Hand-over note after the visit to a regional crop-spraying service. They fly the machines with their own crews and pay for their own repairs. Back-pack spraying of rice and grain is too slow for them and tractors sink in the paddies. They want an electric multi-rotor spraying drone, and would take 200 a year across their depots.

What they need:
- Carries 10 litres (10 kg) of spray. Hovers 10 minutes from full.
- Runs on the packs they already own: 44.4 V, 16 Ah, hard case 200 x 138 x 80 mm, 4 kg, plug on one end. Changed without tools, tank full or empty.
- Ready to fly with pack and dry tank: 15 kg, so that two people can lift it easily.
- Delivers at least 2 litres a minute over a strip at least 3 m wide, from 2 m above the crop. They stock 110-degree flat fan tips, size 015 (0.6 litres a minute at 3 bar), and want to keep them.
- Takes off from farm tracks: no more than 2.0 m long or wide, rotors turning.
- Travels in a pickup bay 750 mm square and 850 mm high. One person packs it, without tools.
- Lands with a full tank at 0.4 m/s without damage.
- Filled from a can through an opening of at least 50 mm, with the tank in place.
- Lives in spray mist, fertiliser and mud, and is rinsed with a garden hose every evening.
- After a bad landing, their depot wants it flying the same day with hand tools.

Money: they will sign if our works cost stays near 2,500 US dollars without the pack. They would rather have a cheap part they can replace than a fine one they must protect.

Our side: the usual mixed light-engineering shop, with sheet, tube, machining, welding, printing and assembly, plus outside moulders, casters, finishers, composite laminators and electronics suppliers.

## Design

**What it has to lift**

Ten kilos of spray on a 15 kg machine makes 25 kg. My tally of the pieces comes out heavier, about 17 kg dry, so I size everything for 27 kg. That is 27 x 9.81 / 4 = 66 N from each of four rotors in hover. For gusts and hard stops I want more than twice that. A 762 mm propeller on a 100 rpm/V motor should give 160 N at 4,400 rpm on a full pack, a ratio of 2.4. The liquid then sees about 2.5 g, so in flight the tank's hangers must carry 10 x 9.81 x 2.5 = 245 N, say 250.

Why four rotors? Six would fly on after losing one. But six inside the 2.0 m limit, with the same 155 mm between tips, can only be about 580 mm across, however they are turned. That gives 1.59 m² of disc against 1.82 m² for four of 762 mm, and costs two more motors, controllers and folds. Four it is, 1.68 m long and wide over the turning blades. But when one of the four fails, up to 27 kg falls. The flight controller therefore keeps every flight, the way home included, inside a fence, and won't arm without one. The crew sets it clear of trees and wires. I limit the machine to 4 m/s and to 5 m above its take-off point. Past the fence it may then go 3 m by satellite error, 4 m in a second's delay, 4 m in braking at 2 m/s² and 4 m in a fall of 1 s, together 15 m. Three rotors still turning can throw it further, so until that throw is worked out I double the sum: open roads and all people, the crew included, stay 30 m outside the fence while it flies. Crop nearer than that to a road has to wait until the road is closed.

Hover takes about 2.5 N m at 2,830 rpm, or 740 W at each shaft. At 87% efficiency the four draw 3.4 kW. The motor is rated at 3.4 N m and peaks at 6. At that peak an arm draws about 71 A, within its 80 A controller.

**Folding into the pickup**

Arms that come off would mean opening power plugs and hoses every evening. Arms that swing flat need an upright pin, and then lift bends the hinge. I let them swing down instead, on a level pin under the arm. Lift closes the joint: 160 N x 0.452 m = 72 N m, which presses the arm's back against a machined face about 42 mm above the pin with 1.7 kN. The 6 mm pin takes the same force in double shear, about 31 MPa. A hand screw beside it only carries the arm's weight and landing shocks, and locks the arm folded as well.

This sets the height of the machine. The pin stands 512 mm above the ground, and a folded motor housing clears the floor by about 15 mm. Blades and nozzle bars are turned along the arm first.

The arm is 32 x 1.2 mm aluminium tube. At the socket's mouth the moment is 160 x 372 mm = 60 N m, which gives 69 MPa, far below the 240 MPa yield of 6061-T6. Split collars clamp it at both ends and a screw clocks each, so a bent tube is a cheap spare.

**Two plates and a bay between them**

The arm roots sit between two eight-sided plates, 44 mm apart, which work as the flanges of a beam. Carbon laminate is the obvious choice. But 2.5 mm of carbon weighs 3.9 kg/m² and 1.5 mm of aluminium 4.05, with similar stiffness in the plane, where these plates work. The cost aim settles it: laser-cut aluminium. The thin walls and hatch are phenolic laminate, bedded in sealant or on a gasket.

The bay holds the power board, flight controller and radio, all reached through the hatch. A duckbill drains the nose. The barometers need outside air through a 4 mm hole at the tail, but sooner or later a hose would find it open. A push-in vent fills it, whose membrane passes air and stops water.

Roots, sockets and motor housings are milled. At 800 a year of each, casting tools would still leave every bore and face to machine. Blades are different: 1,600 a year of a twisted shape, so they are injection moulded in glass-filled nylon, one tool for each hand. They pivot on steel sleeves held in both hub and cap. I estimate the pull at 2.7 kN at full speed, still to be tested.

**Tank, pack and filler share one space**

A pack on the roof would block the hatch and sit some 150 mm higher. I put it under the frame, in a saddle in the tank's top. It slides into a folded aluminium tray from the tail, under four tabs, and a buckled strap holds it.

The tank is rotationally moulded polyethylene, 3 mm thick. Blow moulding would give a more even wall, but its tool is hard to pay for with 200 a year. Every screw goes into a blind socket welded to the wall, so no screw reaches the liquid. Six M5 screws hang the tank, with about 42 N of liquid on each at 2.5 g, and aluminium beams on the floor plate spread that load. A landing asks more: at the 7.3 g I estimate for 0.5 m/s it is 716 N, or 119 N each. The sockets and the tank's top must be worked out for that.

With the pack on top, the filler has to go to the side. It is an elbow of 75 mm polyethylene pipe whose mouth looks up outside the frame. Its strainer leaves a 60 mm opening.

**Four fans across the line of flight**

Three of the customer's tips give 1.8 litres a minute, which is too little. Four give 2.4. One hangs below each motor on a swinging bar, outboard at the tail and inboard at the nose, so the tips run about 330 and 607 mm either side of the centre line. Disc springs hold the bar by friction, so it is turned by hand with nothing undone. A knock from ahead swings the nose pair back, but presses the tail pair against their stops. How hard a knock those 3 mm pins stand is still to be calculated. A bought diaphragm pump of 3.5 litres a minute feeds a flow meter and a four-way block under the tank.

**Legs**

Clamped tees would let single tubes be changed, but they add weight and loosen. I weld the gear from 6061 tube: 18 x 1.5 legs and 14 x 3 side braces. It is one piece on eight screws, but its top bars lie above the tank and the pack tray, so both must come out before it. That makes a bent leg the slowest repair. Rubber sleeves cover the skid ends. At 108 mm long they stop 3.5 mm short of the legs, which leaves room for the welds; 8 mm more would run them about 5 mm into the legs' flanks.

**Leads and hoses**

Each arm's two power leads and its throttle lead cross the fold in a corrugated conduit, anchored by a rubber plug in the root. They lie in waves inside the tube and draw straight as the arm folds. Each hose climbs a leg, enters under the socket and leaves below the motor in a loop, so that the nozzle can swing.

The satellite receiver stands on a 7 mm mast, carried by a post between both plates. I allow a 30 N knock at its top. I estimate that it rings at 63 Hz, between the rotors' turning and their blade beat in hover. At 3,780 rpm the rotors cross it: the swing there has to be measured, and a damper put under the receiver if it is too much.

**Building and mending it**

Roots and posts go on the floor plate first, then the welded gear and the pack tray. The tank comes in between the legs with its pump already fitted, and the filler follows once the tank is in place. Walls, roof and electronics come next, then the finished arms, and the propellers after those. To change an arm, the depot opens the hatch, unplugs its leads, frees its hose, takes out the hand screw and draws one clipped pin.

**Check against the brief**

- Payload: 10 kg is met for lift. I estimate 10.5 litres up to the top of the filler port, to be confirmed by filling the first tank.
- Hover: to be tested. On paper, 3.4 kW for 0.17 h takes 578 Wh of a fresh pack's 710.
- Pack change without tools: met, by strap, plug and slide, with the tank full or empty.
- Ready mass of 15 kg: missed, at about 17 kg. The pack alone is 4 kg. Taking 2 kg off the other 13 would touch nearly every piece, so I ask the buyer: is 8.5 kg for each of two people still an easy lift?
- Flow: met, 2.4 litres a minute against 2, which takes 3 bar at the tips of the pump's 3.5. The 3 m strip is to be tested, since downwash shapes it.
- Size in flight: met, 1.68 m long and wide against 2.0. Corner to corner it is 2.06 m.
- Packed size: met, about 630 mm square and 737 mm high, against 750 and 850. Packing by one person uses only hand screws and hand-turned joints, and is to be tried.
- Landing at 0.4 m/s: to be tested. I estimate 100 MPa in the braces at 0.5 m/s, against 110 beside the welds. One skid touching first needs its own sum. A drop at 1 m/s would bend the gear.
- Filler opening: met, 60 mm against 50.
- Hose rinsing: to be tested. The motors are IP35, and the membrane vent guards the hole at the tail; the barometers have to be tested behind it.
- Mist, fertiliser and mud: not shown. IP35 stops jets but not fine dirt, and fertiliser attacks aluminium under stainless screws. Bearings and screwed joints need a soak test, and sealing if they fail.
- Same-day repair: to be tested.
- Cost: not costed; milled parts and power sets must first be priced against the 2,500 dollars. Aluminium instead of carbon, the rotationally moulded tank and bought power sets serve it.

Other weak spots: only friction holds the folded blades, so they need a strap, which isn't in the model yet. On soft ground 15 mm under the folded arms is little; the legs should grow, and the pickup leaves 113 mm of height for it.

No machine is released before its fence has been tried and its barometers have been tested behind the vent. The model below is not lightened: the mass waits for the buyer's answer.

design.py (build123d, millimetres) builds the pieces and their assembly, and ends with product, the parts list, where each made piece names the folder of its shop programs. Its other words: bodies: what moves as one, the first standing still; joins: how the copies of a body hold; joints: a tree, each at 0 in the pose drawn; stops: copies that meet at the end of a range; cables: drawn only; order: each copy with the way it comes from, and how far; show: about six seconds of the product at work; carries: the load of its use; yearly: how many are made in a year; spec: the ratings, loads, sizes and flows of such a product; drives: what moves each axis; tools: tool points with their payload; balances: it walks, flies, swims or balances. Part 1 of 4:

FILE: design.py
"""Four-rotor crop spraying drone: 10 litre tank, arms that fold down, one nozzle under each rotor.

It sprays flying toward -x: the tank's outlet lies at the nose, which dips, and the battery slides in from the tail."""

import functools
from math import acos, asin, atan2, cos, degrees, hypot, radians, sin, sqrt, tan

from build123d import *


# ---------------------------------------------------------------- centre frame
FRAME_APOTHEM, FRAME_CORNER = 190, 10  # regular octagon
PLATE_Z, PLATE_T, BAY_H = 511, 1.5, 44
DECK_Z = PLATE_Z + PLATE_T
ROOF_Z = DECK_Z + BAY_H
TOP_Z = ROOF_Z + PLATE_T
WALL_APOTHEM, WALL_T, WALL_SEAM, HATCH_T = 186, 1.5, 0.2, 2
TAB_W, TAB_PITCH, SLOT_L, SLOT_W = 20, 90, 23.6, 1.8
POST_D, POST_THREAD, POST_CHAMFER = 7, 8, 0.3
RIM_POSTS = [(sx * a, sy * b) for a, b in ((176, 45), (45, 176)) for sx in (1, -1) for sy in (1, -1)]
INNER_POSTS = [(sx * 132, sy * 55) for sx in (1, -1) for sy in (1, -1)]
ALL_POSTS = RIM_POSTS + INNER_POSTS
HATCH_L, HATCH_W, HATCH_LAP = 248, 160, 14
HATCH_SCREWS = [((HATCH_L - HATCH_LAP) * kx / 4, (HATCH_W - HATCH_LAP) * ky / 2) for kx in range(-2, 3) for ky in (-1, 0, 1) if ky or abs(kx) == 2]
NUT_HOLE, NUT_FLANGE, NUT_BULGE, NUT_L = 5, 1, 1.5, 12  # the hatch's rivet nuts, threaded below the bulge
GASKET_T = 1.5  # foam, squeezed by a third until the hatch seats on its nuts' flanges
ACCESS_HOLE = 11  # over each of the tank's screws
GROMMET_HOLE, GROMMET_GRIP, SMALL_HOLE, SMALL_BORE = 20, 1.4, 10, 3.6
POWER_LANES, PUMP_LANES = ((0, -4), (0, 4)), ((4, 2), (4, -2), (-3, 4), (-3, 0), (-3, -4))  # each lead has its own hole in the floor's grommets
POWER_LEAD, THIN_LEAD = 6, 2
WEEP_HOLE, WEEPS = 4, ((-172, 0), (172, 0))  # water leaves by a duckbill at the nose; the barometers breathe through a membrane vent at the tail
POWER_WAY, PUMP_WAY, ANTENNA_WAY = (157, -30), (-157, -30), (44, -102)
AERIAL_AT, AERIAL_D, AERIAL_L = (172, -78), 11, 157
# The mast rings at 63 Hz: above the rotors' turning (37 to 48 Hz in hover), below their blades' beat (75 to 95 Hz)
MAST_AT, MAST_D, MAST_L = (22, -108), 7, 139
MAST_POST_D, MAST_SPIGOT, MAST_STUD, TOMMY_D = 10, 5.9, 10.5, 3  # the post under the mast
FOOT_D, FOOT_T, FOOT_STEM, FOOT_H, MAST_SINK = 24, 3, 13, 34, 16
SEAT_D, SEAT_T, SEAT_STEM, SEAT_H, SEAT_SINK = 40, 2, 10, 10, 7
ANTENNA_D, ANTENNA_H = 66, 19

# ---------------------------------------------------------------- arms and their folds
ARM_ANGLES = (-45, 45, 135, 225)
DIHEDRAL = 3
FOLD_ANGLE = 85
FOLD_R, FOLD_Z, FOLD_DROP, FOLD_BACK = 203, DECK_Z - 0.5, 27, 7  # the pin: from the centre, high, under the tube's axis, off the stop face
ARM_L = 452  # fold to rotor axis
TUBE_D, TUBE_WALL, TUBE_GRIP, TUBE_PEG = 32, 1.2, 44, 8
COLLAR_D, COLLAR_BORE, CABLE_BORE = 38, 32.2, 28
LINER_D, LINER_BORE, LINER_L, LINER_X = 27.9, 24, 6, -4.8
# The leads cross the fold in a corrugated conduit. The root's seal anchors it; its free end slides in the arm, and pushes the slack back into the tube
CONDUIT_D, CONDUIT_ENDS, CONDUIT_UP, ROOT_SEAL_T, ROOT_SEAL_GRIP = 12, (-14, 70), 1, 6, 1.4
CONDUIT_LANES = ((2.1, -1.2), (-2.1, -1.2), (0, 2.2))  # plus, minus, throttle: aside, up
LUG_W, LUG_DROP, LUG_FILLET, SLIT_W, PINCH_DROP = 16, 30, 5.5, 3, 25
ROOT_L, ROOT_W, ROOT_GAP, ROOT_LIP, LIP_DROP = 59, 51, 38.6, 4, 12
ROOT_SCREW_R, ROOT_SCREW_PITCH, ROOT_THREAD = 163, 40, 10
ROOT_POCKET, ROOT_WINDOW, ROOT_CORNER = (48, 31), (28, 36), 6.5
DOWEL_D, DOWEL_L, DOWEL_Y, DOWEL_HOLE, FORK_LEAD = 3, 6, 20.5, 3.2, 0.8  # two pins aim each root; the socket's lead-in
CHEEK_L, CHEEK_TIP, CHEEK_EYE = 59, 3.5, (21, 11, 18)
LOCK_AT, LOCK_BOSS_D, LOCK_BOSS_H = (43, -3), 14, 6  # from the fold pin
LOCK_THREAD, LOCK_PITCH, LOCK_TURNS, LOCK_HEAD, LOCK_STANDOFF = 8, 1.25, 7, (14, 12), 1.5
NOSE_D, NOSE_L, POINT_D, POINT_L, LOCK_SINK, LOCK_HOLE_L = 5.7, 4, 1.7, 3.5, 8.6, 9  # point and countersink draw in an arm that hangs 4.5 degrees low
EAR_END, EAR_TOP, EAR_W = 16, 22, 10  # the ear on the socket in which the same screw locks the folded arm
LEVER_D, LEVER_L, PIN_GRIP = 6, 50, 0.06  # grooved and coiled pins are drawn as driven in
PIN_BORE, PIN_D, PIN_HEAD, BUSH_D, BUSH_PRESS = 6, 5.95, (10, 2), 8, 0.04
SOCKET_L, RIB_L, RIB_T, CHANNEL_L, CHANNEL_DROP, SOCKET_PINCH, SOCKET_SLIT, SLIT_END = 80, 52, 5, 58, 20.5, 69, 25.5, 6
HOSE_SLOT = (19, 24, 9)  # middle, length, width
ARM_LANES = ((3, 4), (-2.5, 4), (8, 3), (-9, 6))  # plus, minus, throttle, hose: above the tube's axis, diameter
SLACK_START, SLACK_STEP, SLACK_SWING, SLACK_BENDS = 88, 30, 15, 9  # the leads wave inside the tube, and draw straight when the arm folds
CLAMP_T, CLAMP_GRIP, CLAMP_BACK, CLAMP_SLIT = 4, 1, 74, 0.6

# ---------------------------------------------------------------- motor mounts
MOUNT_R, BOWL_R, MOUNT_WALL, FLOOR_T, MOUNT_TOP, MOUNT_DROP, LID_T = 54, 46, 2, 2, 20, 19, 4
NECK_L, NECK_W, NECK_FILLET, MOUNT_L = 58, 42, 6.5, 98
MOUNT_PINCH, MOUNT_SLIT = (76, 91), 31
LID_SCREW_R, LID_BOSS_D = 50, 10
MOTOR_PCD, ESC_PITCH = 40, 74
LID_WINDOW = (36, 20, 34, 6.5)  # from the axis, length, width, corner
VENT_Y, VENT_W = ((20, 52), (28, 44), (36, 24)), 4
HOSE_EXIT, HOSE_HOLE, HOSE_BORE = 33, 10, 6.5
ESC_L, ESC_W, ESC_H = 64, 36, 13
ESC_SOCKETS, ESC_SOCKET_DROP = (-7, 7, 0), 7  # the arm's leads plug in here: plus, minus, throttle

# ---------------------------------------------------------------- motors and propellers
MOTOR_D, MOTOR_H, MOTOR_PILOT, HUB_PCD = 112, 43, 16, 30
STATOR_R, STATOR_Z, STATOR_H, SLOTS, POLES, AIR_GAP, SHAFT_D = 50, 13, 14, 36, 42, 0.5, 12
MAGNET_T, YOKE_T = 2, 2.5  # a ring of mild steel behind the magnets closes their flux
YOKE_R = STATOR_R + AIR_GAP + MAGNET_T + YOKE_T
BEARING_Z = (3, 25)  # two 6901, 12 x 24 x 6
PROP_D, PROP_PITCH, PIVOT_R = 762, 229, 33
HUB_T, HUB_W, HUB_BOSS, HUB_CORNER, CAP_T = 8, 26, (29, 44), 3, 4
# A blade pulls 2.7 kN at 4400 rpm: 45 MPa at the edge of its eye, 27 MPa on its sleeve. Blades are weighed and paired to 0.2 g, and each propeller is balanced
BLADE_T, BLADE_W, SHANK_L, BLADE_HOLE = 10, 36, 27, 10.2
EYE_WALL, EYE_RIM, EYE_WEB = 5, 4, 4  # the root is cored out between its eye and its rim
WASHER_D, WASHER_T = 24, 1
SLEEVE_SEAT, SLEEVE_D, SLEEVE_SINK, SLEEVE_HEAD = 10, 9.95, 2, (13, 5)  # the sleeve is seated in hub and cap, and takes the pull in double shear
# Two disc springs under each blade, 1.15 high when free, press with 210 N: the pivot holds 0.6 N m against 0.1 of the blade's weight
DISC_D, DISC_BORE, DISC_T, DISC_H = 20, 10.2, 0.5, 0.85
HUB_GAP = 2 * DISC_H + BLADE_T + 2 * WASHER_T
BLADE_Z = 2 * DISC_H + WASHER_T + BLADE_T / 2
# Blade sections: radius, chord, thickness, share of the full twist, share of the aerofoil's form
BLADE_ROWS = ((53, 32, 6, 0, 0), (61, 32, 6, 0, 0), (73, 35, 6, 0.25, 0.35), (89, 45, 5.8, 0.7, 0.8), (110, 59, 5.4, 0.97, 1), (145, 66, 4.8, 1, 1),
              (195, 62, 4.3, 1, 1), (250, 53, 3.6, 1, 1), (305, 42, 2.8, 1, 1), (345, 32, 2.2, 1, 1), (369, 23, 1.8, 1, 1), (PROP_D / 2, 13, 1.4, 1, 1))
TRAILING_EDGE, CAMBER = 0.8, 0.04  # camber as a share of the chord
ROTOR_ANGLES = (47, 15, 62, 12)  # where the blades stand, from each arm's direction
PEAK_THRUST = 160  # newtons from each rotor at 4400 rpm on a full pack; hover at 27 kg takes 66 N, 2830 rpm and 2.5 N m
ROTOR_HANDS = (1, -1, 1, -1)  # 1: anticlockwise from above
BLADE_SWING = round(degrees(atan2(HUB_BOSS[1] / 2 - HUB_CORNER, HUB_BOSS[0] / 2 - HUB_CORNER - PIVOT_R)
                            - asin((BLADE_W / 2 + HUB_CORNER) / hypot(HUB_BOSS[1] / 2 - HUB_CORNER, HUB_BOSS[0] / 2 - HUB_CORNER - PIVOT_R))), 1)

# ---------------------------------------------------------------- nozzles
SWIVEL_D, SWIVEL_L, SWIVEL_PCD, SPIGOT_D, STUD_L, STUD_FLAT, KEYED_BORE = 22, 33, 14, 7.95, 10, 1.8, 5.2
STOP_R, STOP_D, STOP_L, STOP_OUT, GROOVE_W, GROOVE_H = 7.5, 3, 12, 3.5, 4, 3
# Two disc springs, 1.05 high when free, press the bar between plastic washers with 370 N: it holds 1.1 N m, 8 N at the nozzle, and is swung with nothing undone
SWIVEL_WASHER, SWIVEL_SPRING, KEYED_WASHER = (8.2, 1), (16, 8.2, 0.6, 0.75), (18, 1.5)  # bore, thickness; outside, bore, thickness, height; outside, thickness
BAR_L, BAR_T, BAR_W, BAR_BORE = 139, 8, 12, 8
BAR_SLOT = (102, 6)  # for lightness
SPIGOT_L = BAR_T + 2 * SWIVEL_WASHER[1] + 2 * SWIVEL_SPRING[3]
STALK_D, STALK_L, STALK_INLET, STALK_FLAT, STALK_BORE = 18, 51, 24, 7.5, 5
STALK_THREAD, INLET_THREAD, INLET_DEPTH = 13.5, 5, 7.5
# A pin clocks the stalk to its bar and a screw the nozzle to its stalk, so that the fan spreads along the bar, across the line of flight
KEY_R, KEY_D, KEY_L, KEY_HOLE = 6, 2, 12, 2.1
STEM_D, STEM_L, STEM_PEG, PEG_FLAT = 10, 17, 5, 8.5  # the nozzle's plug-in stem
SEAL_D, SEAL_STEP, STEM_RING, STEM_GROOVE = 9, 9, 13.5, (6.6, 2.1)  # the seal's seat is narrower, so that the ring passes clear of the screw's hole
NOZZLE_L, CAP_H, CAP_D, CAP_WINGS = 30, 28, 30, 42
BAR_ANGLES = (-45, 45, 135, -135)  # outboard at +x, inboard at -x: four strips side by side
BAR_SWINGS = (-1, 1, 1, -1)

# ---------------------------------------------------------------- landing gear
# A loaded landing on the pads at 0.5 m/s gives 7.3 g: 100 MPa in the side braces and 90 in the legs, against 110 beside the welds. The controller lands at 0.3 m/s
LEG_D, BRACE_D, HOOP_BEND = 18, 14, 40
LEG_WALL, SKID_WALL, BRACE_WALL, CROSS_WALL = 1.5, 1.2, 3, 1.2
PAD_D, PAD_L, PAD_END, PAD_GRIP = 26, 108, 4, 0.8  # the pads end clear of the legs and their welds
SKID_L, SKID_Y, SKID_Z, LEG_X, BRACE_Z = 518, 284, PAD_D / 2, 143, 204
GEAR_FOOT = (74, 17, 3)
HOOP_X, HOOP_Y, HOOP_Z = ROOT_SCREW_R / sqrt(2), 158, PLATE_Z - GEAR_FOOT[2] - LEG_D / 2
HOOP_H = hypot(LEG_X - HOOP_X, HOOP_Z - SKID_Z)
HOOP_LEAN = degrees(atan2(LEG_X - HOOP_X, HOOP_Z - SKID_Z))
LEG_SPLAY = degrees(atan2(SKID_Y - HOOP_Y, HOOP_H))
BRACE_SHARE = (BRACE_Z - SKID_Z) / (HOOP_Z - SKID_Z)
BRACE_X, BRACE_Y = LEG_X + (HOOP_X - LEG_X) * BRACE_SHARE, SKID_Y + (HOOP_Y - SKID_Y) * BRACE_SHARE
TIE_Z, TIE_W, TIE_T, TIE_HOSE = (402, 448), 4.8, 1, (LEG_D + ARM_LANES[3][1]) / 2 + 0.1  # two ties hold a hose to each leg
COPE_SHORT, VENT_D = 4, 3  # a notched end stops short of the other tube's axis; vents for welding

# ---------------------------------------------------------------- tank and spray circuit
TANK_Z = 303
TANK_WALL = 3
# Level sections above the tank's bottom: height, nose, tail, half width, corner
BELLY_ROWS = ((0, -92, 112, 48, 24), (5, -104, 120, 92, 28), (17, -118, 128, 133, 32), (37, -129, 133, 166, 35), (53, -133, 134, 179, 37), (68, -135, 135, 185, 38))
SHOULDER_ROW, SHOULDER_FILLET = (183, -131, 131, 151, 36), 18
STEP_L, STEP_Y, STEP_W, STEP_H, STEP_CORNER, STEP_DRAFT, STEP_FOOT = 104, 119, 52, 23, 16, 5, 3
SADDLE_X, SADDLE_W, SADDLE_Z, SADDLE_FILLET = -82, 150, 100, 6
RIDGE_R, RIDGE_DEPTH = 30, 7  # the upright flute under the battery
TANK_NUT_X, TANK_BEAM = (-37, 0, 37), (154, 10, 8)
TANK_NUTS = [(x, sy * STEP_Y) for x in TANK_NUT_X for sy in (1, -1)]
# Every screw goes into a blind socket that is spin welded into the wall, so none reaches the liquid. By thread: diameter of body and flange
INSERTS, INSERT_L, INSERT_FLOOR, INSERT_PROUD = {4: (11, 18), 5: (13, 20)}, 12, 3, 2
PUMP_NUTS = [(sx * 29, sy * 26) for sx in (1, -1) for sy in (1, -1)]
OUTLET_X, DRAIN_X, BOSS_D, BOSS_TIP, BOSS_H, BOSS_THREAD, BOSS_SPIGOT = -64, 84, 40, 32, 17, 16, 22
# The filler is an elbow of pipe 75 x 4.5, flanged to the tank's +y side; its mouth looks up, 70 outside the frame and 75 above 10 litres
FILLER_X, FILLER_Z, FILLER_REACH, FILLER_L, FILLER_D, FILLER_BORE, FILLER_THREAD = -30, 124, 86, 68, 75, 66, (3, 17)
FLANGE, FLANGE_SCREWS, FLANGE_RECESS, FLANGE_GASKET = (106, 88, 8), (88, 64), (81, 2), (80, 6)
FLANGE_SQUEEZE = FLANGE_GASKET[1] - INSERT_PROUD - FLANGE_RECESS[1]  # the gasket is drawn free, midway between wall and flange
MOUTH_OUT, BASKET_RIM, BASKET_D, BASKET_L = 2, (68, 3), 62, 55  # the mouth keeps a narrow rim, which a hand can press into the seal
LID_D, LID_H, LID_TOP, LID_SEAL, LID_SQUEEZE = 88, 21, 3, 3, 0.35
FLUTES, FLUTE_D, FLUTE_DEPTH, FLUTE_L = 10, 16, 2.5, 15
PUMP_D, PUMP_Y, PUMP_DROP, PUMP_PORT = 44, (-82, 38, 70), 23, 55
PUMP_PLATE_T = 2
MANIFOLD, MANIFOLD_AT, GALLERY_Y, OUTLET_PITCH, MANIFOLD_SCREWS = (66, 28, 18), (-42, 105), 4, 12, ((-22, -8.5), (12, -8.5))
MANIFOLD_OUTLETS = [-25 + k * OUTLET_PITCH for k in range(4)]

# ---------------------------------------------------------------- battery and electronics
BATTERY, BATTERY_X, BATTERY_Z = (200, 138, 80), 25, 407
TRAY_T, TRAY_BEND, TRAY_W, TRAY_X, TRAY_FLANGE, TRAY_STOP = 1.2, 1.5, 141, (-73, 86, 122), 19, (90, 76)
TRAY_SCREWS = [(x, sy * 81) for x in (-55, 68) for sy in (1, -1)]
TRAY_WINDOW, TRAY_WINDOW_Z, TRAY_SLOT = (44, 62, 4), 54, (48, 9)
KEEPER_L, KEEPER_REACH, KEEPER_PLAY = 30, 12, 0.5  # four tabs, folded in from the windows, hold the pack down
FLARE_X, FLARE_Z, LEAD_IN_L, LEAD_IN_ANGLE = 88, (10, 46), 10, 15  # the walls and the tongue open outward
STRAP_Z, STRAP_W, STRAP_T = 470, 20, 1.2
STRAP_SLOT, STRAP_SLOT_X, STRAP_SEAM, BUCKLE = (3, 22), 76, 18, (7, 32, 25)  # each end is sewn round a slot in the tray's wall
BOARD, BOARD_X, BOARD_HOLES, BOARD_POST = (76, 100, 2), 62, (66, 90), 10
BOARD_SCREWS = [(BOARD_X + sx * BOARD_HOLES[0] / 2, sy * BOARD_HOLES[1] / 2) for sx in (1, -1) for sy in (1, -1)]
LAMP_AT, PIPE_D, PIPE_L = (-32.5, -15), 3, 32  # the 5 V lamp on the board and its light pipe
PIPE_AT = (BOARD_X + LAMP_AT[0], LAMP_AT[1])
CONTROLLER, CONTROLLER_X, RADIO, RADIO_X, DAMPER_T, PORT_PITCH = (72, 46, 16), -24, (34, 56, 13), -88, 3, 10

CLEARANCE = {3: 3.4, 4: 4.5, 5: 5.5}
PITCH = {3: 0.5, 4: 0.7, 5: 0.8, 6: 1, 8: 1.25, 10: 1, 12: 1.5, 16: 1.5}
UP, DOWN = (Align.CENTER, Align.CENTER, Align.MIN), (Align.CENTER, Align.CENTER, Align.MAX)


# ================================================================ features
def facing(origin, normal, x_dir=None):
    return Plane(origin=origin, z_dir=normal, x_dir=x_dir)


def sink(d, depth):
    """A hole into the face at each current location."""
    Cylinder(d / 2, depth, align=DOWN, mode=Mode.SUBTRACT)


def drill_depth(d, depth):
    return depth + 3 * PITCH[d]


def tap(d, depth):
    """A blind thread, and the core hole beyond it."""
    sink(d, depth)
    sink(d - PITCH[d], drill_depth(d, depth))


def lead_in(d, size=0.5):
    Cone(d / 2 - size, d / 2 + size, 2 * size, align=DOWN, mode=Mode.SUBTRACT)


def turned(*points):
    """Half the section of a round piece, from (radius, height) corners."""
    with BuildSketch(Plane.XZ) as half:
        Polygon(*points, align=None)
    return half.sketch


def polar(radius, angle):
    return radius * cos(radians(angle)), radius * sin(radians(angle))


def spin(x, y, angle):
    a = radians(angle)
    return x * cos(a) - y * sin(a), x * sin(a) + y * cos(a)


def cross_of(diameter):
    """Four places on a circle, at 45 degrees to the axes."""
    return [polar(diameter / 2, 45 + 90 * k) for k in range(4)]


# ================================================================ centre frame
ROOT_HOLES = [(ROOT_SCREW_R + du * ROOT_SCREW_PITCH / 2, dv * ROOT_SCREW_PITCH / 2) for du in (-1, 1) for dv in (-1, 1)]
ROOT_SCREWS = [spin(u, v, a) for a in ARM_ANGLES for u, v in ROOT_HOLES]
ROOT_DOWELS = [spin(ROOT_SCREW_R, side * DOWEL_Y, a) for a in ARM_ANGLES for side in (1, -1)]
WALL_HALF = round((WALL_APOTHEM - WALL_T / 2) * tan(radians(22.5)) - WALL_SEAM, 1)
CORNER_WALL_L = WALL_HALF - ROOT_W / 2 - WALL_SEAM
CORNER_WALL_V = WALL_HALF - CORNER_WALL_L / 2
WALL_SLOTS = [(*spin(WALL_APOTHEM, side * v, a + turn), a + turn + 90) for a in ARM_ANGLES for v, turn in ((TAB_PITCH / 2, 45), (CORNER_WALL_V, 0)) for side in (1, -1)]
LOWER_HOLES = {4.5: ROOT_SCREWS + TRAY_SCREWS, 3.4: ALL_POSTS + BOARD_SCREWS, 5.5: TANK_NUTS, 6: [MAST_AT], 6.5: [AERIAL_AT], GROMMET_HOLE: [POWER_WAY, PUMP_WAY],
               DOWEL_HOLE: ROOT_DOWELS, WEEP_HOLE: WEEPS}
UPPER_HOLES = {4.5: ROOT_SCREWS, 3.4: ALL_POSTS, NUT_HOLE: HATCH_SCREWS, 5.5: [MAST_AT], SMALL_HOLE: [ANTENNA_WAY], ACCESS_HOLE: TANK_NUTS}


def frame_outline(holes):
    with BuildSketch() as outline:
        RegularPolygon(FRAME_APOTHEM, 8, major_radius=False, rotation=22.5)
        fillet(outline.vertices(), FRAME_CORNER)
        for d, places in holes.items():
            with Locations(*places):
                Circle(d / 2, mode=Mode.SUBTRACT)
    return outline.sketch


def hatch_opening():
    with BuildSketch() as opening:
        RectangleRounded(HATCH_L - 2 * HATCH_LAP, HATCH_W - 2 * HATCH_LAP, 8)
    return opening.sketch


def hatch_outline(hole):
    with BuildSketch() as outline:
        RectangleRounded(HATCH_L, HATCH_W, HATCH_LAP / 2)
        with Locations(*HATCH_SCREWS):
            Circle(hole / 2, mode=Mode.SUBTRACT)
    return outline.sketch


def make_lower_plate():
    with BuildPart() as plate:
        extrude(frame_outline(LOWER_HOLES), PLATE_T)
        with BuildSketch():
            with Locations(*[Location((x, y), a) for x, y, a in WALL_SLOTS]):
                SlotOverall(SLOT_L, SLOT_W)
        extrude(amount=PLATE_T, mode=Mode.SUBTRACT)
    return plate.part


def make_upper_plate():
    with BuildPart() as plate:
        extrude(frame_outline(UPPER_HOLES), PLATE_T)
        extrude(hatch_opening(), PLATE_T, mode=Mode.SUBTRACT)
    return plate.part


def make_hatch():
    with BuildPart() as hatch:
        extrude(hatch_outline(CLEARANCE[3]), HATCH_T)
        with Locations((*PIPE_AT, HATCH_T)):
            sink(PIPE_D, HATCH_T)
    return hatch.part


def make_hatch_gasket():
    with BuildPart() as gasket:
        extrude(hatch_outline(NUT_HOLE + 4.4), GASKET_T)
        extrude(hatch_opening(), GASKET_T, mode=Mode.SUBTRACT)
    return gasket.part


def wall_outline(length, tabs):
    """It stands on the lower plate, located by its tabs; the roof has no slots."""
    with BuildSketch() as outline:
        Rectangle(length, BAY_H - 0.05, align=(Align.CENTER, Align.MIN))
        with Locations(*[(x, 0) for x in tabs]):
            Rectangle(TAB_W, PLATE_T - 0.1, align=(Align.CENTER, Align.MAX))
        fillet([v for v in outline.vertices() if abs(v.Y) < 0.01 and abs(v.X) < length / 2 - 1], 1.1)
    return outline.sketch


def make_side_wall():
    with BuildPart() as wall:
        extrude(wall_outline(2 * WALL_HALF, (-TAB_PITCH / 2, TAB_PITCH / 2)), WALL_T)
    return wall.part


def make_corner_wall():
    with BuildPart() as wall:
        extrude(wall_outline(CORNER_WALL_L, (0,)), WALL_T)
    return wall.part


def make_spacer_post():
    with BuildPart() as post:
        Cylinder(POST_D / 2, BAY_H, align=UP)
        chamfer(post.edges().filter_by(GeomType.CIRCLE), POST_CHAMFER)
        with Locations(facing((0, 0, BAY_H), (0, 0, 1)), facing((0, 0, 0), (0, 0, -1))):
            tap(3, POST_THREAD)
    return post.part


def make_board_post():
    with BuildPart() as post:
        Cylinder(POST_D / 2, BOARD_POST, align=UP)
        chamfer(post.edges().filter_by(GeomType.CIRCLE), POST_CHAMFER)
        Hole(3 / 2)
    return post.part


def make_mast_foot():
    with BuildPart() as foot:
        revolve(turned((0, 0), (FOOT_D / 2, 0), (FOOT_D / 2, FOOT_T), (FOOT_STEM / 2, FOOT_T + 5), (FOOT_STEM / 2, FOOT_H - 1), (FOOT_STEM / 2 - 1, FOOT_H), (0, FOOT_H)))
        with Locations((0, 0, FOOT_H)):
            sink(MAST_D + 0.1, MAST_SINK)
        with Locations(facing((0, 0, 0), (0, 0, -1))):
            tap(5, 10)
    return foot.part


def make_mast():
    with BuildPart() as mast:
        Cylinder(MAST_D / 2, MAST_L, align=UP)
    return mast.part


def make_mast_post():
    """Stands between the plates, so that both take a knock on the mast. A pin in its cross hole holds it while the foot is screwed on."""
    r, top = MAST_POST_D / 2, BAY_H + MAST_STUD
    with BuildPart() as post:
        revolve(turned((0, -PLATE_T), (MAST_SPIGOT / 2 - 0.5, -PLATE_T), (MAST_SPIGOT / 2, 0.5 - PLATE_T), (MAST_SPIGOT / 2, 0), (r, 0), (r, BAY_H), (2.5, BAY_H), (2.5, top - 0.6), (1.9, top), (0, top)))
        with Locations(facing((r, 0, BAY_H / 3), (1, 0, 0))):
            sink(TOMMY_D, MAST_POST_D)
    return post.part


def make_tank_beam():
    """Carries the tank's screws out to the arm roots and the landing gear."""
    with BuildPart() as beam:
        Box(*TANK_BEAM, align=UP)
        with Locations(*[(x, 0) for x in TANK_NUT_X]):
            Hole(CLEARANCE[5] / 2)
    return beam.part


def make_antenna_seat():
    with BuildPart() as seat:
        revolve(turned((0, 0), (SEAT_STEM / 2 - 0.5, 0), (SEAT_STEM / 2, 0.5), (SEAT_STEM / 2, SEAT_H - SEAT_T - 2), (SEAT_STEM / 2 + 2, SEAT_H - SEAT_T),
                       (SEAT_D / 2, SEAT_H - SEAT_T), (SEAT_D / 2, SEAT_H), (0, SEAT_H)))
        with Locations(facing((0, 0, 0), (0, 0, -1))):
            sink(MAST_D + 0.1, SEAT_SINK)
    return seat.part


# ================================================================ arm root, fold and lock
ROOT_FACE = FOLD_R - FOLD_BACK
ROOT_PIN = (FOLD_BACK, FOLD_Z - DECK_Z)  # the root's origin lies on its stop face, on the lower plate
ROOT_LOCK = (ROOT_PIN[0] + LOCK_AT[0], ROOT_PIN[1] + LOCK_AT[1])
ROOT_MIDDLE = ROOT_SCREW_R - ROOT_FACE
ROOT_BORE_Z = ROOT_PIN[1] + FOLD_DROP - 1
LOCK_SEAT = ROOT_W / 2 + LOCK_BOSS_H
LOCK_SHANK = LOCK_SEAT + LOCK_STANDOFF - COLLAR_D / 2 + (LOCK_SINK - LOCK_THREAD) / 2  # from the head to the cone
LOCK_CONE = (LOCK_THREAD - NOSE_D) / 2
LOCK_L = LOCK_SHANK + NOSE_L + POINT_L


def make_arm_root():
    with BuildPart() as root:
        with BuildSketch(Plane.XZ) as side:
            Polygon((-ROOT_L, 0), (-ROOT_LIP, 0), (-ROOT_LIP, -LIP_DROP), (CHEEK_L, -LIP_DROP), (CHEEK_L, CHEEK_TIP), (0, BAY_H), (-ROOT_L, BAY_H), align=None)
            fillet(side.vertices().group_by(Axis.X)[-1], 7)
            with Locations((ROOT_MIDDLE, BAY_H / 2)):
                RectangleRounded(*ROOT_WINDOW, ROOT_CORNER, mode=Mode.SUBTRACT)
            with Locations(CHEEK_EYE[:2]):
                Circle(CHEEK_EYE[2] / 2, mode=Mode.SUBTRACT)
        extrude(amount=ROOT_W / 2, both=True)
        Box(2 * CHEEK_L, ROOT_GAP, 4 * BAY_H, align=(Align.MIN, Align.CENTER, Align.CENTER), mode=Mode.SUBTRACT)
        with BuildSketch():
            with Locations((-ROOT_L / 2 - 1.5, 0)):
                RectangleRounded(*ROOT_POCKET, ROOT_CORNER)
        extrude(amount=BAY_H, mode=Mode.SUBTRACT)
        with Locations(facing((0, 0, ROOT_BORE_Z), (1, 0, 0))):
            sink(CABLE_BORE, ROOT_L)
        with Locations(facing((ROOT_LOCK[0], LOCK_SEAT, ROOT_LOCK[1]), (0, 1, 0))):
            Cylinder(LOCK_BOSS_D / 2, LOCK_BOSS_H, align=DOWN)
            sink(LOCK_THREAD, LOCK_SEAT)
        with Locations(facing((ROOT_PIN[0], ROOT_W / 2, ROOT_PIN[1]), (0, 1, 0))):
            sink(PIN_BORE, ROOT_W)
        with Locations(facing((ROOT_PIN[0], -ROOT_W / 2, ROOT_PIN[1]), (0, -1, 0))):
            lead_in(PIN_BORE)
        with Locations(*[facing((ROOT_MIDDLE, side * DOWEL_Y, 0), (0, 0, -1)) for side in (1, -1)]):
            sink(DOWEL_D, DOWEL_L)
        with Locations(*[facing((u - ROOT_FACE, v, z), (0, 0, way)) for u, v in ROOT_HOLES for z, way in ((0, -1), (BAY_H, 1))]):
            tap(4, ROOT_THREAD)
    return root.part


def collar_section():
    """The split collar seen along the tube: a ring with a lug below it."""
    with BuildSketch() as section:
        Circle(COLLAR_D / 2)
        Rectangle(LUG_W, LUG_DROP, align=(Align.CENTER, Align.MAX))
        fillet([v for v in section.vertices() if -LUG_DROP < v.Y < -1], LUG_FILLET)
        fillet(section.vertices().group_by(Axis.Y)[0], 1)
    return section.sketch


def pinch_holes(places):
    """Clearance through the near lug and an M4 thread in the far one."""
    with Locations(*[facing((x, LUG_W / 2, -PINCH_DROP), (0, 1, 0)) for x in places]):
        sink(CLEARANCE[4], LUG_W / 2)
        sink(4, LUG_W)


def leaned(along, up):
    """A place given level from the fold pin, in the rising arm's own axes."""
    x, z = spin(along, up, -DIHEDRAL)
    return x, z - FOLD_DROP


def socket_side():
    """The socket from the side. Its back bears on the root in flight, and its underside when folded."""
    slope = FOLD_ANGLE - 90
    top, heel = leaned(-FOLD_BACK, 60), leaned(-FOLD_BACK, 1)
    sole, toe = leaned(*spin(1, -FOLD_BACK, slope)), leaned(*spin(SOCKET_L + 15, -FOLD_BACK, slope))
    with BuildSketch() as side:
        with BuildLine():
            Polyline(sole, toe, (toe[0], top[1]), top, heel)
            RadiusArc(heel, sole, -9.5)
        make_face()
    return side.sketch


LOCK_HOLES = [leaned(*LOCK_AT), leaned(*spin(*LOCK_AT, FOLD_ANGLE))]  # spread, folded


def ear_section():
    """Seen along the tube: the lock's flank carried up, and a slope that runs out on the round back."""
    r, inner = COLLAR_D / 2, COLLAR_D / 2 - EAR_W
    run_out = polar(r, degrees(atan2(EAR_TOP, inner) + acos(r / hypot(inner, EAR_TOP))))
    with BuildSketch() as section:
        Polygon((0, 0), (r, 0), (r, EAR_TOP), (inner, EAR_TOP), run_out, align=None)
    return section.sketch


def socket_blank():
    """The side view, with its edges chamfered to enter the fork."""
    with BuildPart() as blank:
        extrude(Plane.XZ * socket_side(), COLLAR_D / 2 + 1, both=True)
        chamfer([edge for face in blank.faces().filter_by(Plane.XZ) for edge in face.edges()], FORK_LEAD + 1)
    return blank.part


def make_arm_socket():
    with BuildPart() as socket:
        with BuildSketch(Plane.YZ.offset(RIB_L)):
            Circle(COLLAR_D / 2)
            Rectangle(COLLAR_D, 2 * FOLD_DROP, align=(Align.CENTER, Align.MAX))
        extrude(amount=-RIB_L - 2 * FOLD_BACK)
        extrude(Plane.YZ.offset(RIB_L) * collar_section(), SOCKET_L - RIB_L, dir=(1, 0, 0))
        extrude(Plane.YZ.offset(EAR_END) * ear_section(), EAR_END + 2 * FOLD_BACK, dir=(-1, 0, 0))
        add(socket_blank(), mode=Mode.INTERSECT)
        with Locations((CHANNEL_L, 0, -CHANNEL_DROP)):
            Box(SOCKET_L, COLLAR_D - 2 * RIB_T, FOLD_DROP, align=(Align.MAX, Align.CENTER, Align.MAX), mode=Mode.SUBTRACT)
        with Locations(facing((SOCKET_L, 0, 0), (1, 0, 0))):
            sink(COLLAR_BORE, TUBE_GRIP)
            sink(CABLE_BORE, 2 * SOCKET_L)
            lead_in(COLLAR_BORE)
        with BuildSketch():
            with Locations((HOSE_SLOT[0], 0)):
                SlotOverall(*HOSE_SLOT[1:])
            with Locations((SOCKET_L, 0)):
                SlotOverall(2 * SOCKET_SLIT, SLIT_W)
            with Locations((SOCKET_L - SOCKET_SLIT, 0)):
                Circle(SLIT_END / 2)
        extrude(amount=-LUG_DROP, mode=Mode.SUBTRACT)
        with Locations((SOCKET_L - TUBE_GRIP + TUBE_PEG, 0, 0)):
            sink(4, LUG_DROP)
        pinch_holes([SOCKET_PINCH])
        with Locations(facing((0, COLLAR_D / 2, -FOLD_DROP), (0, 1, 0))):
            sink(BUSH_D, COLLAR_D)
        with Locations(*[facing((x, COLLAR_D / 2, z), (0, 1, 0)) for x, z in LOCK_HOLES]):
            sink(PIN_BORE, LOCK_HOLE_L)
            lead_in(PIN_BORE, (LOCK_SINK - PIN_BORE) / 2)
    return socket.part


def make_fold_bush():
    r = (BUSH_D + BUSH_PRESS) / 2
    with BuildPart() as bush:
        revolve(turned((PIN_BORE / 2, 0), (r, 0), (r, RIB_T - 0.6), (r - 0.3, RIB_T), (PIN_BORE / 2, RIB_T)))
    return bush.part


def make_cable_liner():
    """Guides the conduit into the arm, clear of the stop face."""
    r, bore = LINER_D / 2, LINER_BORE / 2
    with BuildPart() as liner:
        revolve(turned((bore + 1, 0), (r, 0), (r, LINER_L), (bore + 1, LINER_L), (bore, LINER_L - 1), (bore, 1)))
    return liner.part


def make_root_seal():
    """A rubber plug that shuts the bay and grips the conduit. It goes on sideways, by its slit, which closes in the bore."""
    with BuildPart() as seal:
        with BuildSketch():
            Circle((CABLE_BORE + ROOT_SEAL_GRIP) / 2)
            Circle(CONDUIT_D / 2, mode=Mode.SUBTRACT)
            Rectangle(CABLE_BORE, CLAMP_SLIT, align=(Align.MIN, Align.CENTER), mode=Mode.SUBTRACT)
        extrude(amount=ROOT_SEAL_T)
    return seal.part


CLIP_GROOVE = (5, 0.75, ROOT_W + 0.3)  # for an E-clip DIN 6799 5: diameter, width, from the head
PIN_L = ROOT_W + 3.5


def make_fold_pin():
    d, width, at = CLIP_GROOVE
    with BuildPart() as pin:
        revolve(turned((0, -PIN_HEAD[1]), (PIN_HEAD[0] / 2, -PIN_HEAD[1]), (PIN_HEAD[0] / 2, 0), (PIN_D / 2, 0), (PIN_D / 2, at), (d / 2, at), (d / 2, at + width),
                       (PIN_D / 2, at + width), (PIN_D / 2, PIN_L - 0.5), (PIN_D / 2 - 0.5, PIN_L), (0, PIN_L)))
    return pin.part


LOCK_RELIEF = (6.2, 2)


def make_lock_screw():
    """Its point finds the hole, its nose pins the socket, and its cone presses the socket against the far cheek.
    The cheeks then spring apart until the head seats, which keeps the thread tight and limits the force."""
    head, high = LOCK_HEAD[0] / 2, LOCK_HEAD[1]
    with BuildPart() as screw:
        revolve(turned((0, -high), (head - 0.5, -high), (head, 0.5 - high), (head, 0), (LOCK_RELIEF[0] / 2, 0), (LOCK_RELIEF[0] / 2, LOCK_RELIEF[1]), (LOCK_THREAD / 2, LOCK_RELIEF[1]),
                       (LOCK_THREAD / 2, LOCK_SHANK), (NOSE_D / 2, LOCK_SHANK + LOCK_CONE), (NOSE_D / 2, LOCK_SHANK + NOSE_L), (POINT_D / 2, LOCK_L), (0, LOCK_L)))
        with Locations(facing((head, 0, -high / 2), (1, 0, 0))):
            sink(LEVER_D, 2 * head)
    return screw.part


TUBE_START = SOCKET_L - TUBE_GRIP
TUBE_L = ARM_L - MOUNT_L + TUBE_GRIP - TUBE_START
PEG_HOLE = 4.2


def make_arm_tube():
    with BuildPart() as tube:
        with BuildSketch(Plane.YZ):
            Circle(TUBE_D / 2)
            Circle(TUBE_D / 2 - TUBE_WALL, mode=Mode.SUBTRACT)
        extrude(amount=TUBE_L)
        with Locations((TUBE_PEG, 0, 0), (TUBE_L - TUBE_PEG, 0, 0)):
            sink(PEG_HOLE, TUBE_D)
    return tube.part


def make_cable_clamp():
    """A rubber plug in the tube's outer end, which holds the leads and the hose. They go in sideways, by its slits."""
    with BuildPart() as clamp:
        with BuildSketch():
            Circle((TUBE_D + CLAMP_GRIP) / 2 - TUBE_WALL)
            for k, (up, d) in enumerate(sorted(ARM_LANES)):
                with Locations(Location((0, up), 180 * k)):
                    Circle(d / 2, mode=Mode.SUBTRACT)
                    Rectangle(TUBE_D, CLAMP_SLIT, align=(Align.MIN, Align.CENTER), mode=Mode.SUBTRACT)
        extrude(amount=CLAMP_T)
    return clamp.part


# ================================================================ motor mount
LID_SCREWS = cross_of(2 * LID_SCREW_R)
MOUNT_PEG = TUBE_GRIP - TUBE_PEG - MOUNT_L


def mount_outline(radius):
    with BuildSketch() as outline:
        Circle(radius)
        Rectangle(NECK_L, NECK_W, align=(Align.MAX, Align.CENTER))
        fillet([v for v in outline.vertices() if -NECK_L < v.X < 0], NECK_FILLET)
    return outline.sketch


def mount_room():
    """The room above the shelf, with a boss in it for each of the lid's screws."""
    with BuildSketch() as room:
        Circle(MOUNT_R - MOUNT_WALL)
        with Locations(*LID_SCREWS):
            Circle(LID_BOSS_D / 2, mode=Mode.SUBTRACT)
        fillet([v for v in room.vertices() if min(abs(v.X), abs(v.Y)) > 1 and hypot(v.X, v.Y) > LID_SCREW_R], 3.5)
    return room.sketch


def make_motor_mount():
    with BuildPart() as mount:
        extrude(mount_outline(MOUNT_R), MOUNT_TOP)
        extrude(mount_outline(BOWL_R), -MOUNT_DROP)
        extrude(Plane.YZ.offset(-MOUNT_L) * collar_section(), MOUNT_L - NECK_L, dir=(1, 0, 0))
        extrude(Plane.XY.offset(MOUNT_WALL) * mount_room(), MOUNT_TOP, mode=Mode.SUBTRACT)
        with Locations((0, 0, MOUNT_WALL)):
            sink(2 * (BOWL_R - MOUNT_WALL), MOUNT_WALL + MOUNT_DROP - FLOOR_T)
        with Locations(facing((-MOUNT_L, 0, 0), (-1, 0, 0))):
            sink(COLLAR_BORE, TUBE_GRIP)
            sink(CABLE_BORE, MOUNT_L - 30)
            lead_in(COLLAR_BORE)
        with BuildSketch(Plane.XY.offset(-10)):
            with Locations((-MOUNT_L, 0)):
                SlotOverall(2 * MOUNT_SLIT, SLIT_W)
            with Locations((MOUNT_PEG, 0)):
                Circle(4 / 2)
            for y, length in VENT_Y:
                with Locations((0, y), (0, -y)):
                    SlotOverall(length, VENT_W)
            with Locations((HOSE_EXIT, 0)):
                Circle(HOSE_HOLE / 2)
            with PolarLocations(SWIVEL_PCD / 2, 4):
                Circle(CLEARANCE[3] / 2)
        extrude(amount=-LUG_DROP, mode=Mode.SUBTRACT)
        pinch_holes([-x for x in MOUNT_PINCH])
        with Locations(*[(x, y, MOUNT_TOP) for x, y in LID_SCREWS]):
            sink(CLEARANCE[4], MOUNT_TOP)
    return mount.part


def make_motor_plate():
    away, length, width, corner = LID_WINDOW
    with BuildPart() as plate:
        with BuildSketch():
            Circle(MOUNT_R)
            with Locations((away, 0), (-away, 0)):
                RectangleRounded(length, width, corner, mode=Mode.SUBTRACT)
            for d, places in ((4, LID_SCREWS), (3, [(0, ESC_PITCH / 2), (0, -ESC_PITCH / 2)]), (20, [(0, 0)])):
                with Locations(*places):
                    Circle(d / 2, mode=Mode.SUBTRACT)
        extrude(amount=LID_T)
        with Locations(*[facing((x, y, 0), (0, 0, -1)) for x, y in cross_of(MOTOR_PCD)]):
            CounterSinkHole(CLEARANCE[4] / 2, 4.5, counter_sink_angle=90)
    return plate.part


# ================================================================ propeller
def hub_outline(pivot_hole):
    with BuildSketch() as outline:
        SlotCenterToCenter(2 * PIVOT_R, HUB_W)
        RectangleRounded(HUB_BOSS[0] + 6, HUB_BOSS[1], HUB_CORNER)
        fillet([v for v in outline.vertices() if abs(abs(v.Y) - HUB_W / 2) < 0.01 and abs(v.X) < PIVOT_R - 1], 4.5)
        for d, places in ((MOTOR_PILOT, [(0, 0)]), (pivot_hole, [(PIVOT_R, 0), (-PIVOT_R, 0)]), (CLEARANCE[4], cross_of(HUB_PCD))):
            with Locations(*places):
                Circle(d / 2, mode=Mode.SUBTRACT)
    return outline.sketch


def make_hub():
    with BuildPart() as hub:
        extrude(hub_outline(5), HUB_T)
        with BuildSketch(Plane.XY.offset(HUB_T)):
            RectangleRounded(*HUB_BOSS, HUB_CORNER)
            Circle(MOTOR_PILOT / 2, mode=Mode.SUBTRACT)
            with Locations(*cross_of(HUB_PCD)):
                Circle(CLEARANCE[4] / 2, mode=Mode.SUBTRACT)
        extrude(amount=HUB_GAP)
        with Locations((PIVOT_R, 0, HUB_T), (-PIVOT_R, 0, HUB_T)):
            sink(SLEEVE_SEAT, SLEEVE_SINK)
    return hub.part


def make_hub_cap():
    with BuildPart() as cap:
        extrude(hub_outline(SLEEVE_SEAT), CAP_T)
    return cap.part


def make_blade_sleeve():
    """Goes in through the cap and bottoms in the hub; the bolt only keeps it there."""
    r, head, top = SLEEVE_D / 2, SLEEVE_HEAD[0] / 2, HUB_GAP + CAP_T
    with BuildPart() as sleeve:
        revolve(turned((0, -SLEEVE_SINK), (r - 0.3, -SLEEVE_SINK), (r, 0.3 - SLEEVE_SINK), (r, top), (head, top), (head, top + SLEEVE_HEAD[1]), (0, top + SLEEVE_HEAD[1])))
        Hole(CLEARANCE[5] / 2)
    return sleeve.part


def make_blade_washer():
    with BuildPart() as washer:
        Cylinder(WASHER_D / 2, WASHER_T, align=UP)
        Hole(BLADE_HOLE / 2)
    return washer.part


def blade_plane(row, hand):
    """A section's plane: x along its chord toward the leading edge, y toward its upper side."""
    twist = atan2(PROP_PITCH, radians(360) * row[0]) * row[3]
    return Plane(origin=(row[0] - PIVOT_R, 0, 0), x_dir=(0, hand * cos(twist), sin(twist)), z_dir=(hand, 0, 0))


def blade_section(row, hand):
    """From a flat oval at the shank to a thin, arched aerofoil."""
    _, chord, thick, _, form = row
    nose = chord * (0.5 - 0.1 * form)

    def point(step, side):
        s = (1 - cos(radians(step * 20))) / 2
        foil = 10 * (0.2969 * sqrt(s) - 0.126 * s - 0.3516 * s**2 + 0.2843 * s**3 - 0.1036 * s**4)
        full = form * foil + (1 - form) * (4 * s * (1 - s)) ** 0.4
        share = 0.5 + side * 0.28 * form
        return nose - s * chord, CAMBER * chord * form * (4 * s * (1 - s) - 0.6) + side * (share * (thick - TRAILING_EDGE) * full + TRAILING_EDGE / 2 * min(1, 3 * sqrt(s)))

    plane = blade_plane(row, hand)
    points = [plane.from_local_coords(point(abs(k), 1 if k < 0 else -1)) for k in range(-9, 10)]
    return Face(Wire([Edge.make_spline(points, parameters=list(range(19))), Edge.make_line(points[-1], points[0])]))


def blade(hand):
    with BuildPart() as part:
        with BuildSketch():
            Circle(BLADE_W / 2)
            Rectangle(SHANK_L, BLADE_W, align=(Align.MIN, Align.CENTER))
        extrude(amount=BLADE_T / 2, both=True, taper=0.5)
        with BuildSketch(Plane.XY.offset(EYE_WEB / 2), Plane.XY.offset(-BLADE_T / 2)):
            Circle(BLADE_W / 2 - EYE_RIM)
            Rectangle(SHANK_L, BLADE_W - 2 * EYE_RIM, align=(Align.MIN, Align.CENTER))
            Circle(BLADE_HOLE / 2 + EYE_WALL, mode=Mode.SUBTRACT)
        extrude(amount=(BLADE_T - EYE_WEB) / 2, mode=Mode.SUBTRACT)
        fillet([edge for edge in part.edges() if abs(abs(edge.center().Z) - EYE_WEB / 2) < 0.01 and edge.center().X < SHANK_L - 1], 1)
        Hole(BLADE_HOLE / 2)
        loft([blade_section(row, hand) for row in BLADE_ROWS])
    return part.part


def make_blade_ccw():
    return blade(1)


def make_blade_cw():
    return blade(-1)


# ================================================================ nozzle carrier
def make_nozzle_post():
    foot = -SWIVEL_L - SPIGOT_L
    with BuildPart() as post:
        revolve(turned((0, 0), (SWIVEL_D / 2, 0), (SWIVEL_D / 2, 0.5 - SWIVEL_L), (SWIVEL_D / 2 - 0.5, -SWIVEL_L), (SPIGOT_D / 2, -SWIVEL_L), (SPIGOT_D / 2, foot + 0.4), (SPIGOT_D / 2 - 0.4, foot),
                       (2.5, foot), (2.5, foot - STUD_L + 0.6), (1.9, foot - STUD_L), (0, foot - STUD_L)))
        with Locations(*cross_of(SWIVEL_PCD)):
            tap(3, 8)
        with Locations(facing((STOP_R, 0, -SWIVEL_L), (0, 0, -1))):
            sink(STOP_D, STOP_L - STOP_OUT)
        with Locations((STUD_FLAT, 0, foot)):
            Box(SPIGOT_D, SPIGOT_D, STUD_L, align=(Align.MIN, Align.CENTER, Align.MAX), mode=Mode.SUBTRACT)
    return post.part


def make_swivel_washer():
    bore, thickness = SWIVEL_WASHER
    with BuildPart() as washer:
        Cylinder(SWIVEL_D / 2, thickness, align=DOWN)
        Hole(bore / 2)
        with Locations((STOP_R, 0)):
            Hole(STOP_D / 2 + 0.15)
    return washer.part


def make_keyed_washer():
    """Sits on the stud's flat, clamped to the spigot's end, so that the bar's drag never reaches the nut."""
    with BuildSketch() as key:
        Circle(KEYED_BORE / 2)
        with Locations((STUD_FLAT + 0.1, 0)):
            Rectangle(SPIGOT_D, SPIGOT_D, align=(Align.MIN, Align.CENTER), mode=Mode.SUBTRACT)
    with BuildPart() as washer:
        Cylinder(KEYED_WASHER[0] / 2, KEYED_WASHER[1], align=DOWN)
        extrude(key.sketch, -KEYED_WASHER[1], mode=Mode.SUBTRACT)
    return washer.part


GROOVE_HALF = 90 - degrees((GROOVE_W - STOP_D) / 2 / STOP_R)


def make_nozzle_bar():
    with BuildPart() as bar:
        with BuildSketch() as outline:
            Rectangle(BAR_L, BAR_W, align=(Align.MIN, Align.CENTER))
            Circle(SWIVEL_D / 2)
            with Locations((BAR_L, 0)):
                Circle(STALK_D / 2)
            fillet([v for v in outline.vertices() if abs(abs(v.Y) - BAR_W / 2) < 0.01], 6)
            Circle(BAR_BORE / 2, mode=Mode.SUBTRACT)
            with Locations((BAR_L, 0)):
                Circle(CLEARANCE[5] / 2, mode=Mode.SUBTRACT)
            with Locations((BAR_L - KEY_R, 0)):
                Circle(KEY_D / 2, mode=Mode.SUBTRACT)
            with Locations((BAR_L / 2, 0)):
                SlotOverall(*BAR_SLOT, mode=Mode.SUBTRACT)
        extrude(amount=-BAR_T)
        with BuildSketch():
            SlotArc(Edge.make_circle(STOP_R, start_angle=180 - GROOVE_HALF, end_angle=180 + GROOVE_HALF), GROOVE_W)
        extrude(amount=GROOVE_H, dir=(0, 0, -1), mode=Mode.SUBTRACT)
    return bar.part

def make_nozzle_stalk():
    with BuildPart() as stalk:
        Cylinder(STALK_D / 2, STALK_L, align=DOWN)
        tap(5, STALK_THREAD)
        with Locations((-KEY_R, 0, 0)):
            sink(KEY_HOLE, KEY_L - BAR_T + 1)
        with Locations(facing((0, 0, -STALK_L), (0, 0, -1))):
            sink(STEM_D, SEAL_STEP)
            sink(SEAL_D, STEM_L + 1)
            lead_in(STEM_D)
            sink(STALK_BORE, STALK_L - STALK_INLET + 4)
        with Locations(facing((0, 0, SEAL_STEP - STALK_L), (0, 0, -1))):
            lead_in(SEAL_D, (STEM_D - SEAL_D) / 2)
        with Locations(facing((PEG_FLAT, 0, STEM_PEG - STALK_L), (1, 0, 0), (0, 1, 0))):
            Box(STALK_D, 6, 3, align=UP, mode=Mode.SUBTRACT)
            sink(3, STALK_D / 2)
        with Locations(facing((-STALK_FLAT, 0, -STALK_INLET), (-1, 0, 0), (0, 1, 0))):
            Box(STALK_D, 12, 3, align=UP, mode=Mode.SUBTRACT)
            sink(6, INLET_THREAD)
            sink(5, INLET_DEPTH)
    return stalk.part


# ================================================================ landing gear
HOOP_TANGENT = HOOP_BEND * tan(radians(90 - LEG_SPLAY) / 2)


def leg_way(sx, sy):
    """Up along a leg."""
    return Vector(sx * (HOOP_X - LEG_X), sy * (HOOP_Y - SKID_Y), HOOP_Z - SKID_Z).normalized()


def tube_section(plane, d, wall):
    with BuildSketch(plane) as section:
        Circle(d / 2)
        Circle(d / 2 - wall, mode=Mode.SUBTRACT)
    return section.sketch


def notch(at, along, d):
    """The seat for a tube that crosses here."""
    with Locations(facing(at, along)):
        Cylinder(d / 2, 4 * d, mode=Mode.SUBTRACT)


HOOP_END = (SKID_Y - (COPE_SHORT + 1) * sin(radians(LEG_SPLAY)), (COPE_SHORT + 1) * cos(radians(LEG_SPLAY)) - HOOP_H)
SKID_WAY = (cos(radians(HOOP_LEAN)), 0, -sin(radians(HOOP_LEAN)))  # the skids' direction, seen from the leaning hoop


def make_leg_hoop():
    y, z = HOOP_END
    with BuildPart() as hoop:
        with BuildLine() as path:
            FilletPolyline((0, -y, z), (0, -HOOP_Y, 0), (0, HOOP_Y, 0), (0, y, z), radius=HOOP_BEND)
        sweep(tube_section(facing((0, -y, z), (0, y - HOOP_Y, -z)), LEG_D, LEG_WALL), path.wire())
        for side in (1, -1):
            notch((0, side * SKID_Y, -HOOP_H), SKID_WAY, LEG_D)
        with Locations((0, 0, 0)):
            sink(VENT_D, LEG_D)
    return hoop.part


def make_skid():
    with BuildPart() as skid:
        extrude(tube_section(Plane.YZ, LEG_D, SKID_WALL), SKID_L / 2, both=True)
    return skid.part


def make_side_brace():
    with BuildPart() as brace:
        extrude(tube_section(Plane.YZ, BRACE_D, BRACE_WALL), round(BRACE_X - COPE_SHORT), both=True)
        for side in (1, -1):
            notch((side * BRACE_X, 0, 0), leg_way(side, 1), LEG_D)
        with Locations((BRACE_X / 2, 0, 0)):
            sink(VENT_D, BRACE_D)
    return brace.part


def make_cross_brace():
    with BuildPart() as brace:
        extrude(tube_section(Plane.YZ, BRACE_D, CROSS_WALL), round(BRACE_Y - COPE_SHORT + 1), both=True)
        for side in (1, -1):
            notch((side * BRACE_Y, 0, 0), (0, 1, 0), BRACE_D)
        sink(VENT_D, BRACE_D)
    return brace.part


GEAR_SCREW_PITCH = ROOT_SCREW_PITCH * sqrt(2)


def make_gear_foot():
    with BuildPart() as foot:
        with BuildSketch():
            SlotOverall(*GEAR_FOOT[:2])
            with GridLocations(GEAR_SCREW_PITCH, 0, 2, 1):
                Circle(5 / 2, mode=Mode.SUBTRACT)
        extrude(amount=GEAR_FOOT[2])
    return foot.part


def make_skid_pad():
    """A rubber sleeve with a shut end, pushed over the skid."""
    with BuildPart() as pad:
        Cylinder(PAD_D / 2, PAD_L, align=UP)
        fillet(pad.edges().sort_by(Axis.Z)[-1], 5)
        with Locations(facing((0, 0, 0), (0, 0, -1))):
            sink(LEG_D - PAD_GRIP, PAD_L - PAD_END)
            lead_in(LEG_D - PAD_GRIP, 1)
    return pad.part


# ================================================================ tank
def tank_section(row):
    z, nose, tail, half, corner = row
    with BuildSketch(Plane.XY.offset(z)) as section:
        with Locations(((nose + tail) / 2, 0)):
            RectangleRounded(tail - nose, 2 * half, corner)
    return section.sketch


TANK_H = SHOULDER_ROW[0] + STEP_H
CREASE_Z = BELLY_ROWS[-1][0]
SIDE_LEAN = degrees(atan2(BELLY_ROWS[-1][3] - SHOULDER_ROW[3], SHOULDER_ROW[0] - CREASE_Z))
FILLER_PORT = Pos(FILLER_X, BELLY_ROWS[-1][3] - (FILLER_Z - CREASE_Z) * tan(radians(SIDE_LEAN)), FILLER_Z) * Rot(SIDE_LEAN - 90, 0, 0)  # on the wall, z outward
FLANGE_HOLES = [(sx * FLANGE_SCREWS[0] / 2, sy * FLANGE_SCREWS[1] / 2) for sx in (1, -1) for sy in (1, -1)]
# The sockets' places on the tank's outside, z outward
HANGER_SEATS = [Pos(x, y, TANK_H) for x, y in TANK_NUTS]
FLANGE_SEATS = [FILLER_PORT * Pos(x, y, 0) for x, y in FLANGE_HOLES]
PUMP_SEATS = [Pos(x, y, 0) * Rot(180, 0, 0) for x, y in PUMP_NUTS]
INSERT_SEATS = {5: HANGER_SEATS + FLANGE_SEATS, 4: PUMP_SEATS}


def belly_rows(inset):
    """The belly's sections, moved in square to its wall."""
    rows = []
    for k, (z, nose, tail, half, corner) in enumerate(BELLY_ROWS):
        below, above = BELLY_ROWS[max(k - 1, 0)], BELLY_ROWS[min(k + 1, len(BELLY_ROWS) - 1)]
        fore, aft, side = (abs(above[n] - below[n]) / (above[0] - below[0]) for n in (1, 2, 3))
        rise = inset * (1 if k == 0 else 0 if z == CREASE_Z else side / hypot(1, side))
        fore, aft, side = (inset * (1 if z == CREASE_Z else hypot(1, slope)) - rise * slope for slope in (fore, aft, side))
        rows.append((z + rise, nose + fore, tail - aft, half - side, corner - inset))
    return rows


def tank_step(inset):
    """A raised step on top of one side, by which the tank hangs."""
    sunk = 8
    with BuildPart() as step:
        with BuildSketch(Plane.XY.offset(TANK_H - inset)):
            RectangleRounded(STEP_L - 2 * inset, STEP_W - 2 * inset, STEP_CORNER - inset)
        extrude(amount=STEP_H + sunk, dir=(0, 0, -1), taper=-STEP_DRAFT)
        fillet(step.edges().group_by(Axis.Z)[-1], 5 - inset)
    return step.part


def tank_saddle(inset):
    """The room for the battery, open above and at the tail."""
    with BuildPart() as saddle:
        with BuildSketch(Plane.XY.offset(SADDLE_Z - inset)):
            with Locations((SADDLE_X - inset, 0)):
                RectangleRounded(300, SADDLE_W + 2 * inset, SADDLE_FILLET + 2 + inset, align=(Align.MIN, Align.CENTER))
        extrude(amount=TANK_H, taper=-1)
        fillet(saddle.edges().group_by(Axis.Z)[0], SADDLE_FILLET - 2 + inset)
    return saddle.part


@functools.cache
def tank_skin(inset=0):
    """The tank's outside as one solid, or with an inset the room within it."""
    belly = belly_rows(inset)
    z, nose, tail, half, corner = SHOULDER_ROW
    lean = (BELLY_ROWS[-1][3] - half) / (z - CREASE_Z)
    with BuildPart() as skin:
        loft([tank_section(row) for row in (belly[-1], (z - inset, nose + inset, tail - inset, half - inset * (1 - lean), corner - inset))], ruled=True)
        fillet(skin.edges().group_by(Axis.Z)[-1], SHOULDER_FILLET - inset)
        loft([tank_section(row) for row in belly])
        with Locations((0, STEP_Y, 0), (0, -STEP_Y, 0)):
            add(tank_step(inset))
        fillet(skin.edges(Select.NEW), STEP_FOOT + inset)
        add(tank_saddle(inset), mode=Mode.SUBTRACT)
        fillet(skin.edges(Select.NEW), SADDLE_FILLET - inset)
        with Locations((BELLY_ROWS[-1][2] + RIDGE_R - RIDGE_DEPTH, 0, 0)):
            Cylinder(RIDGE_R + inset, TANK_H, align=UP, mode=Mode.SUBTRACT)
    return skin.part
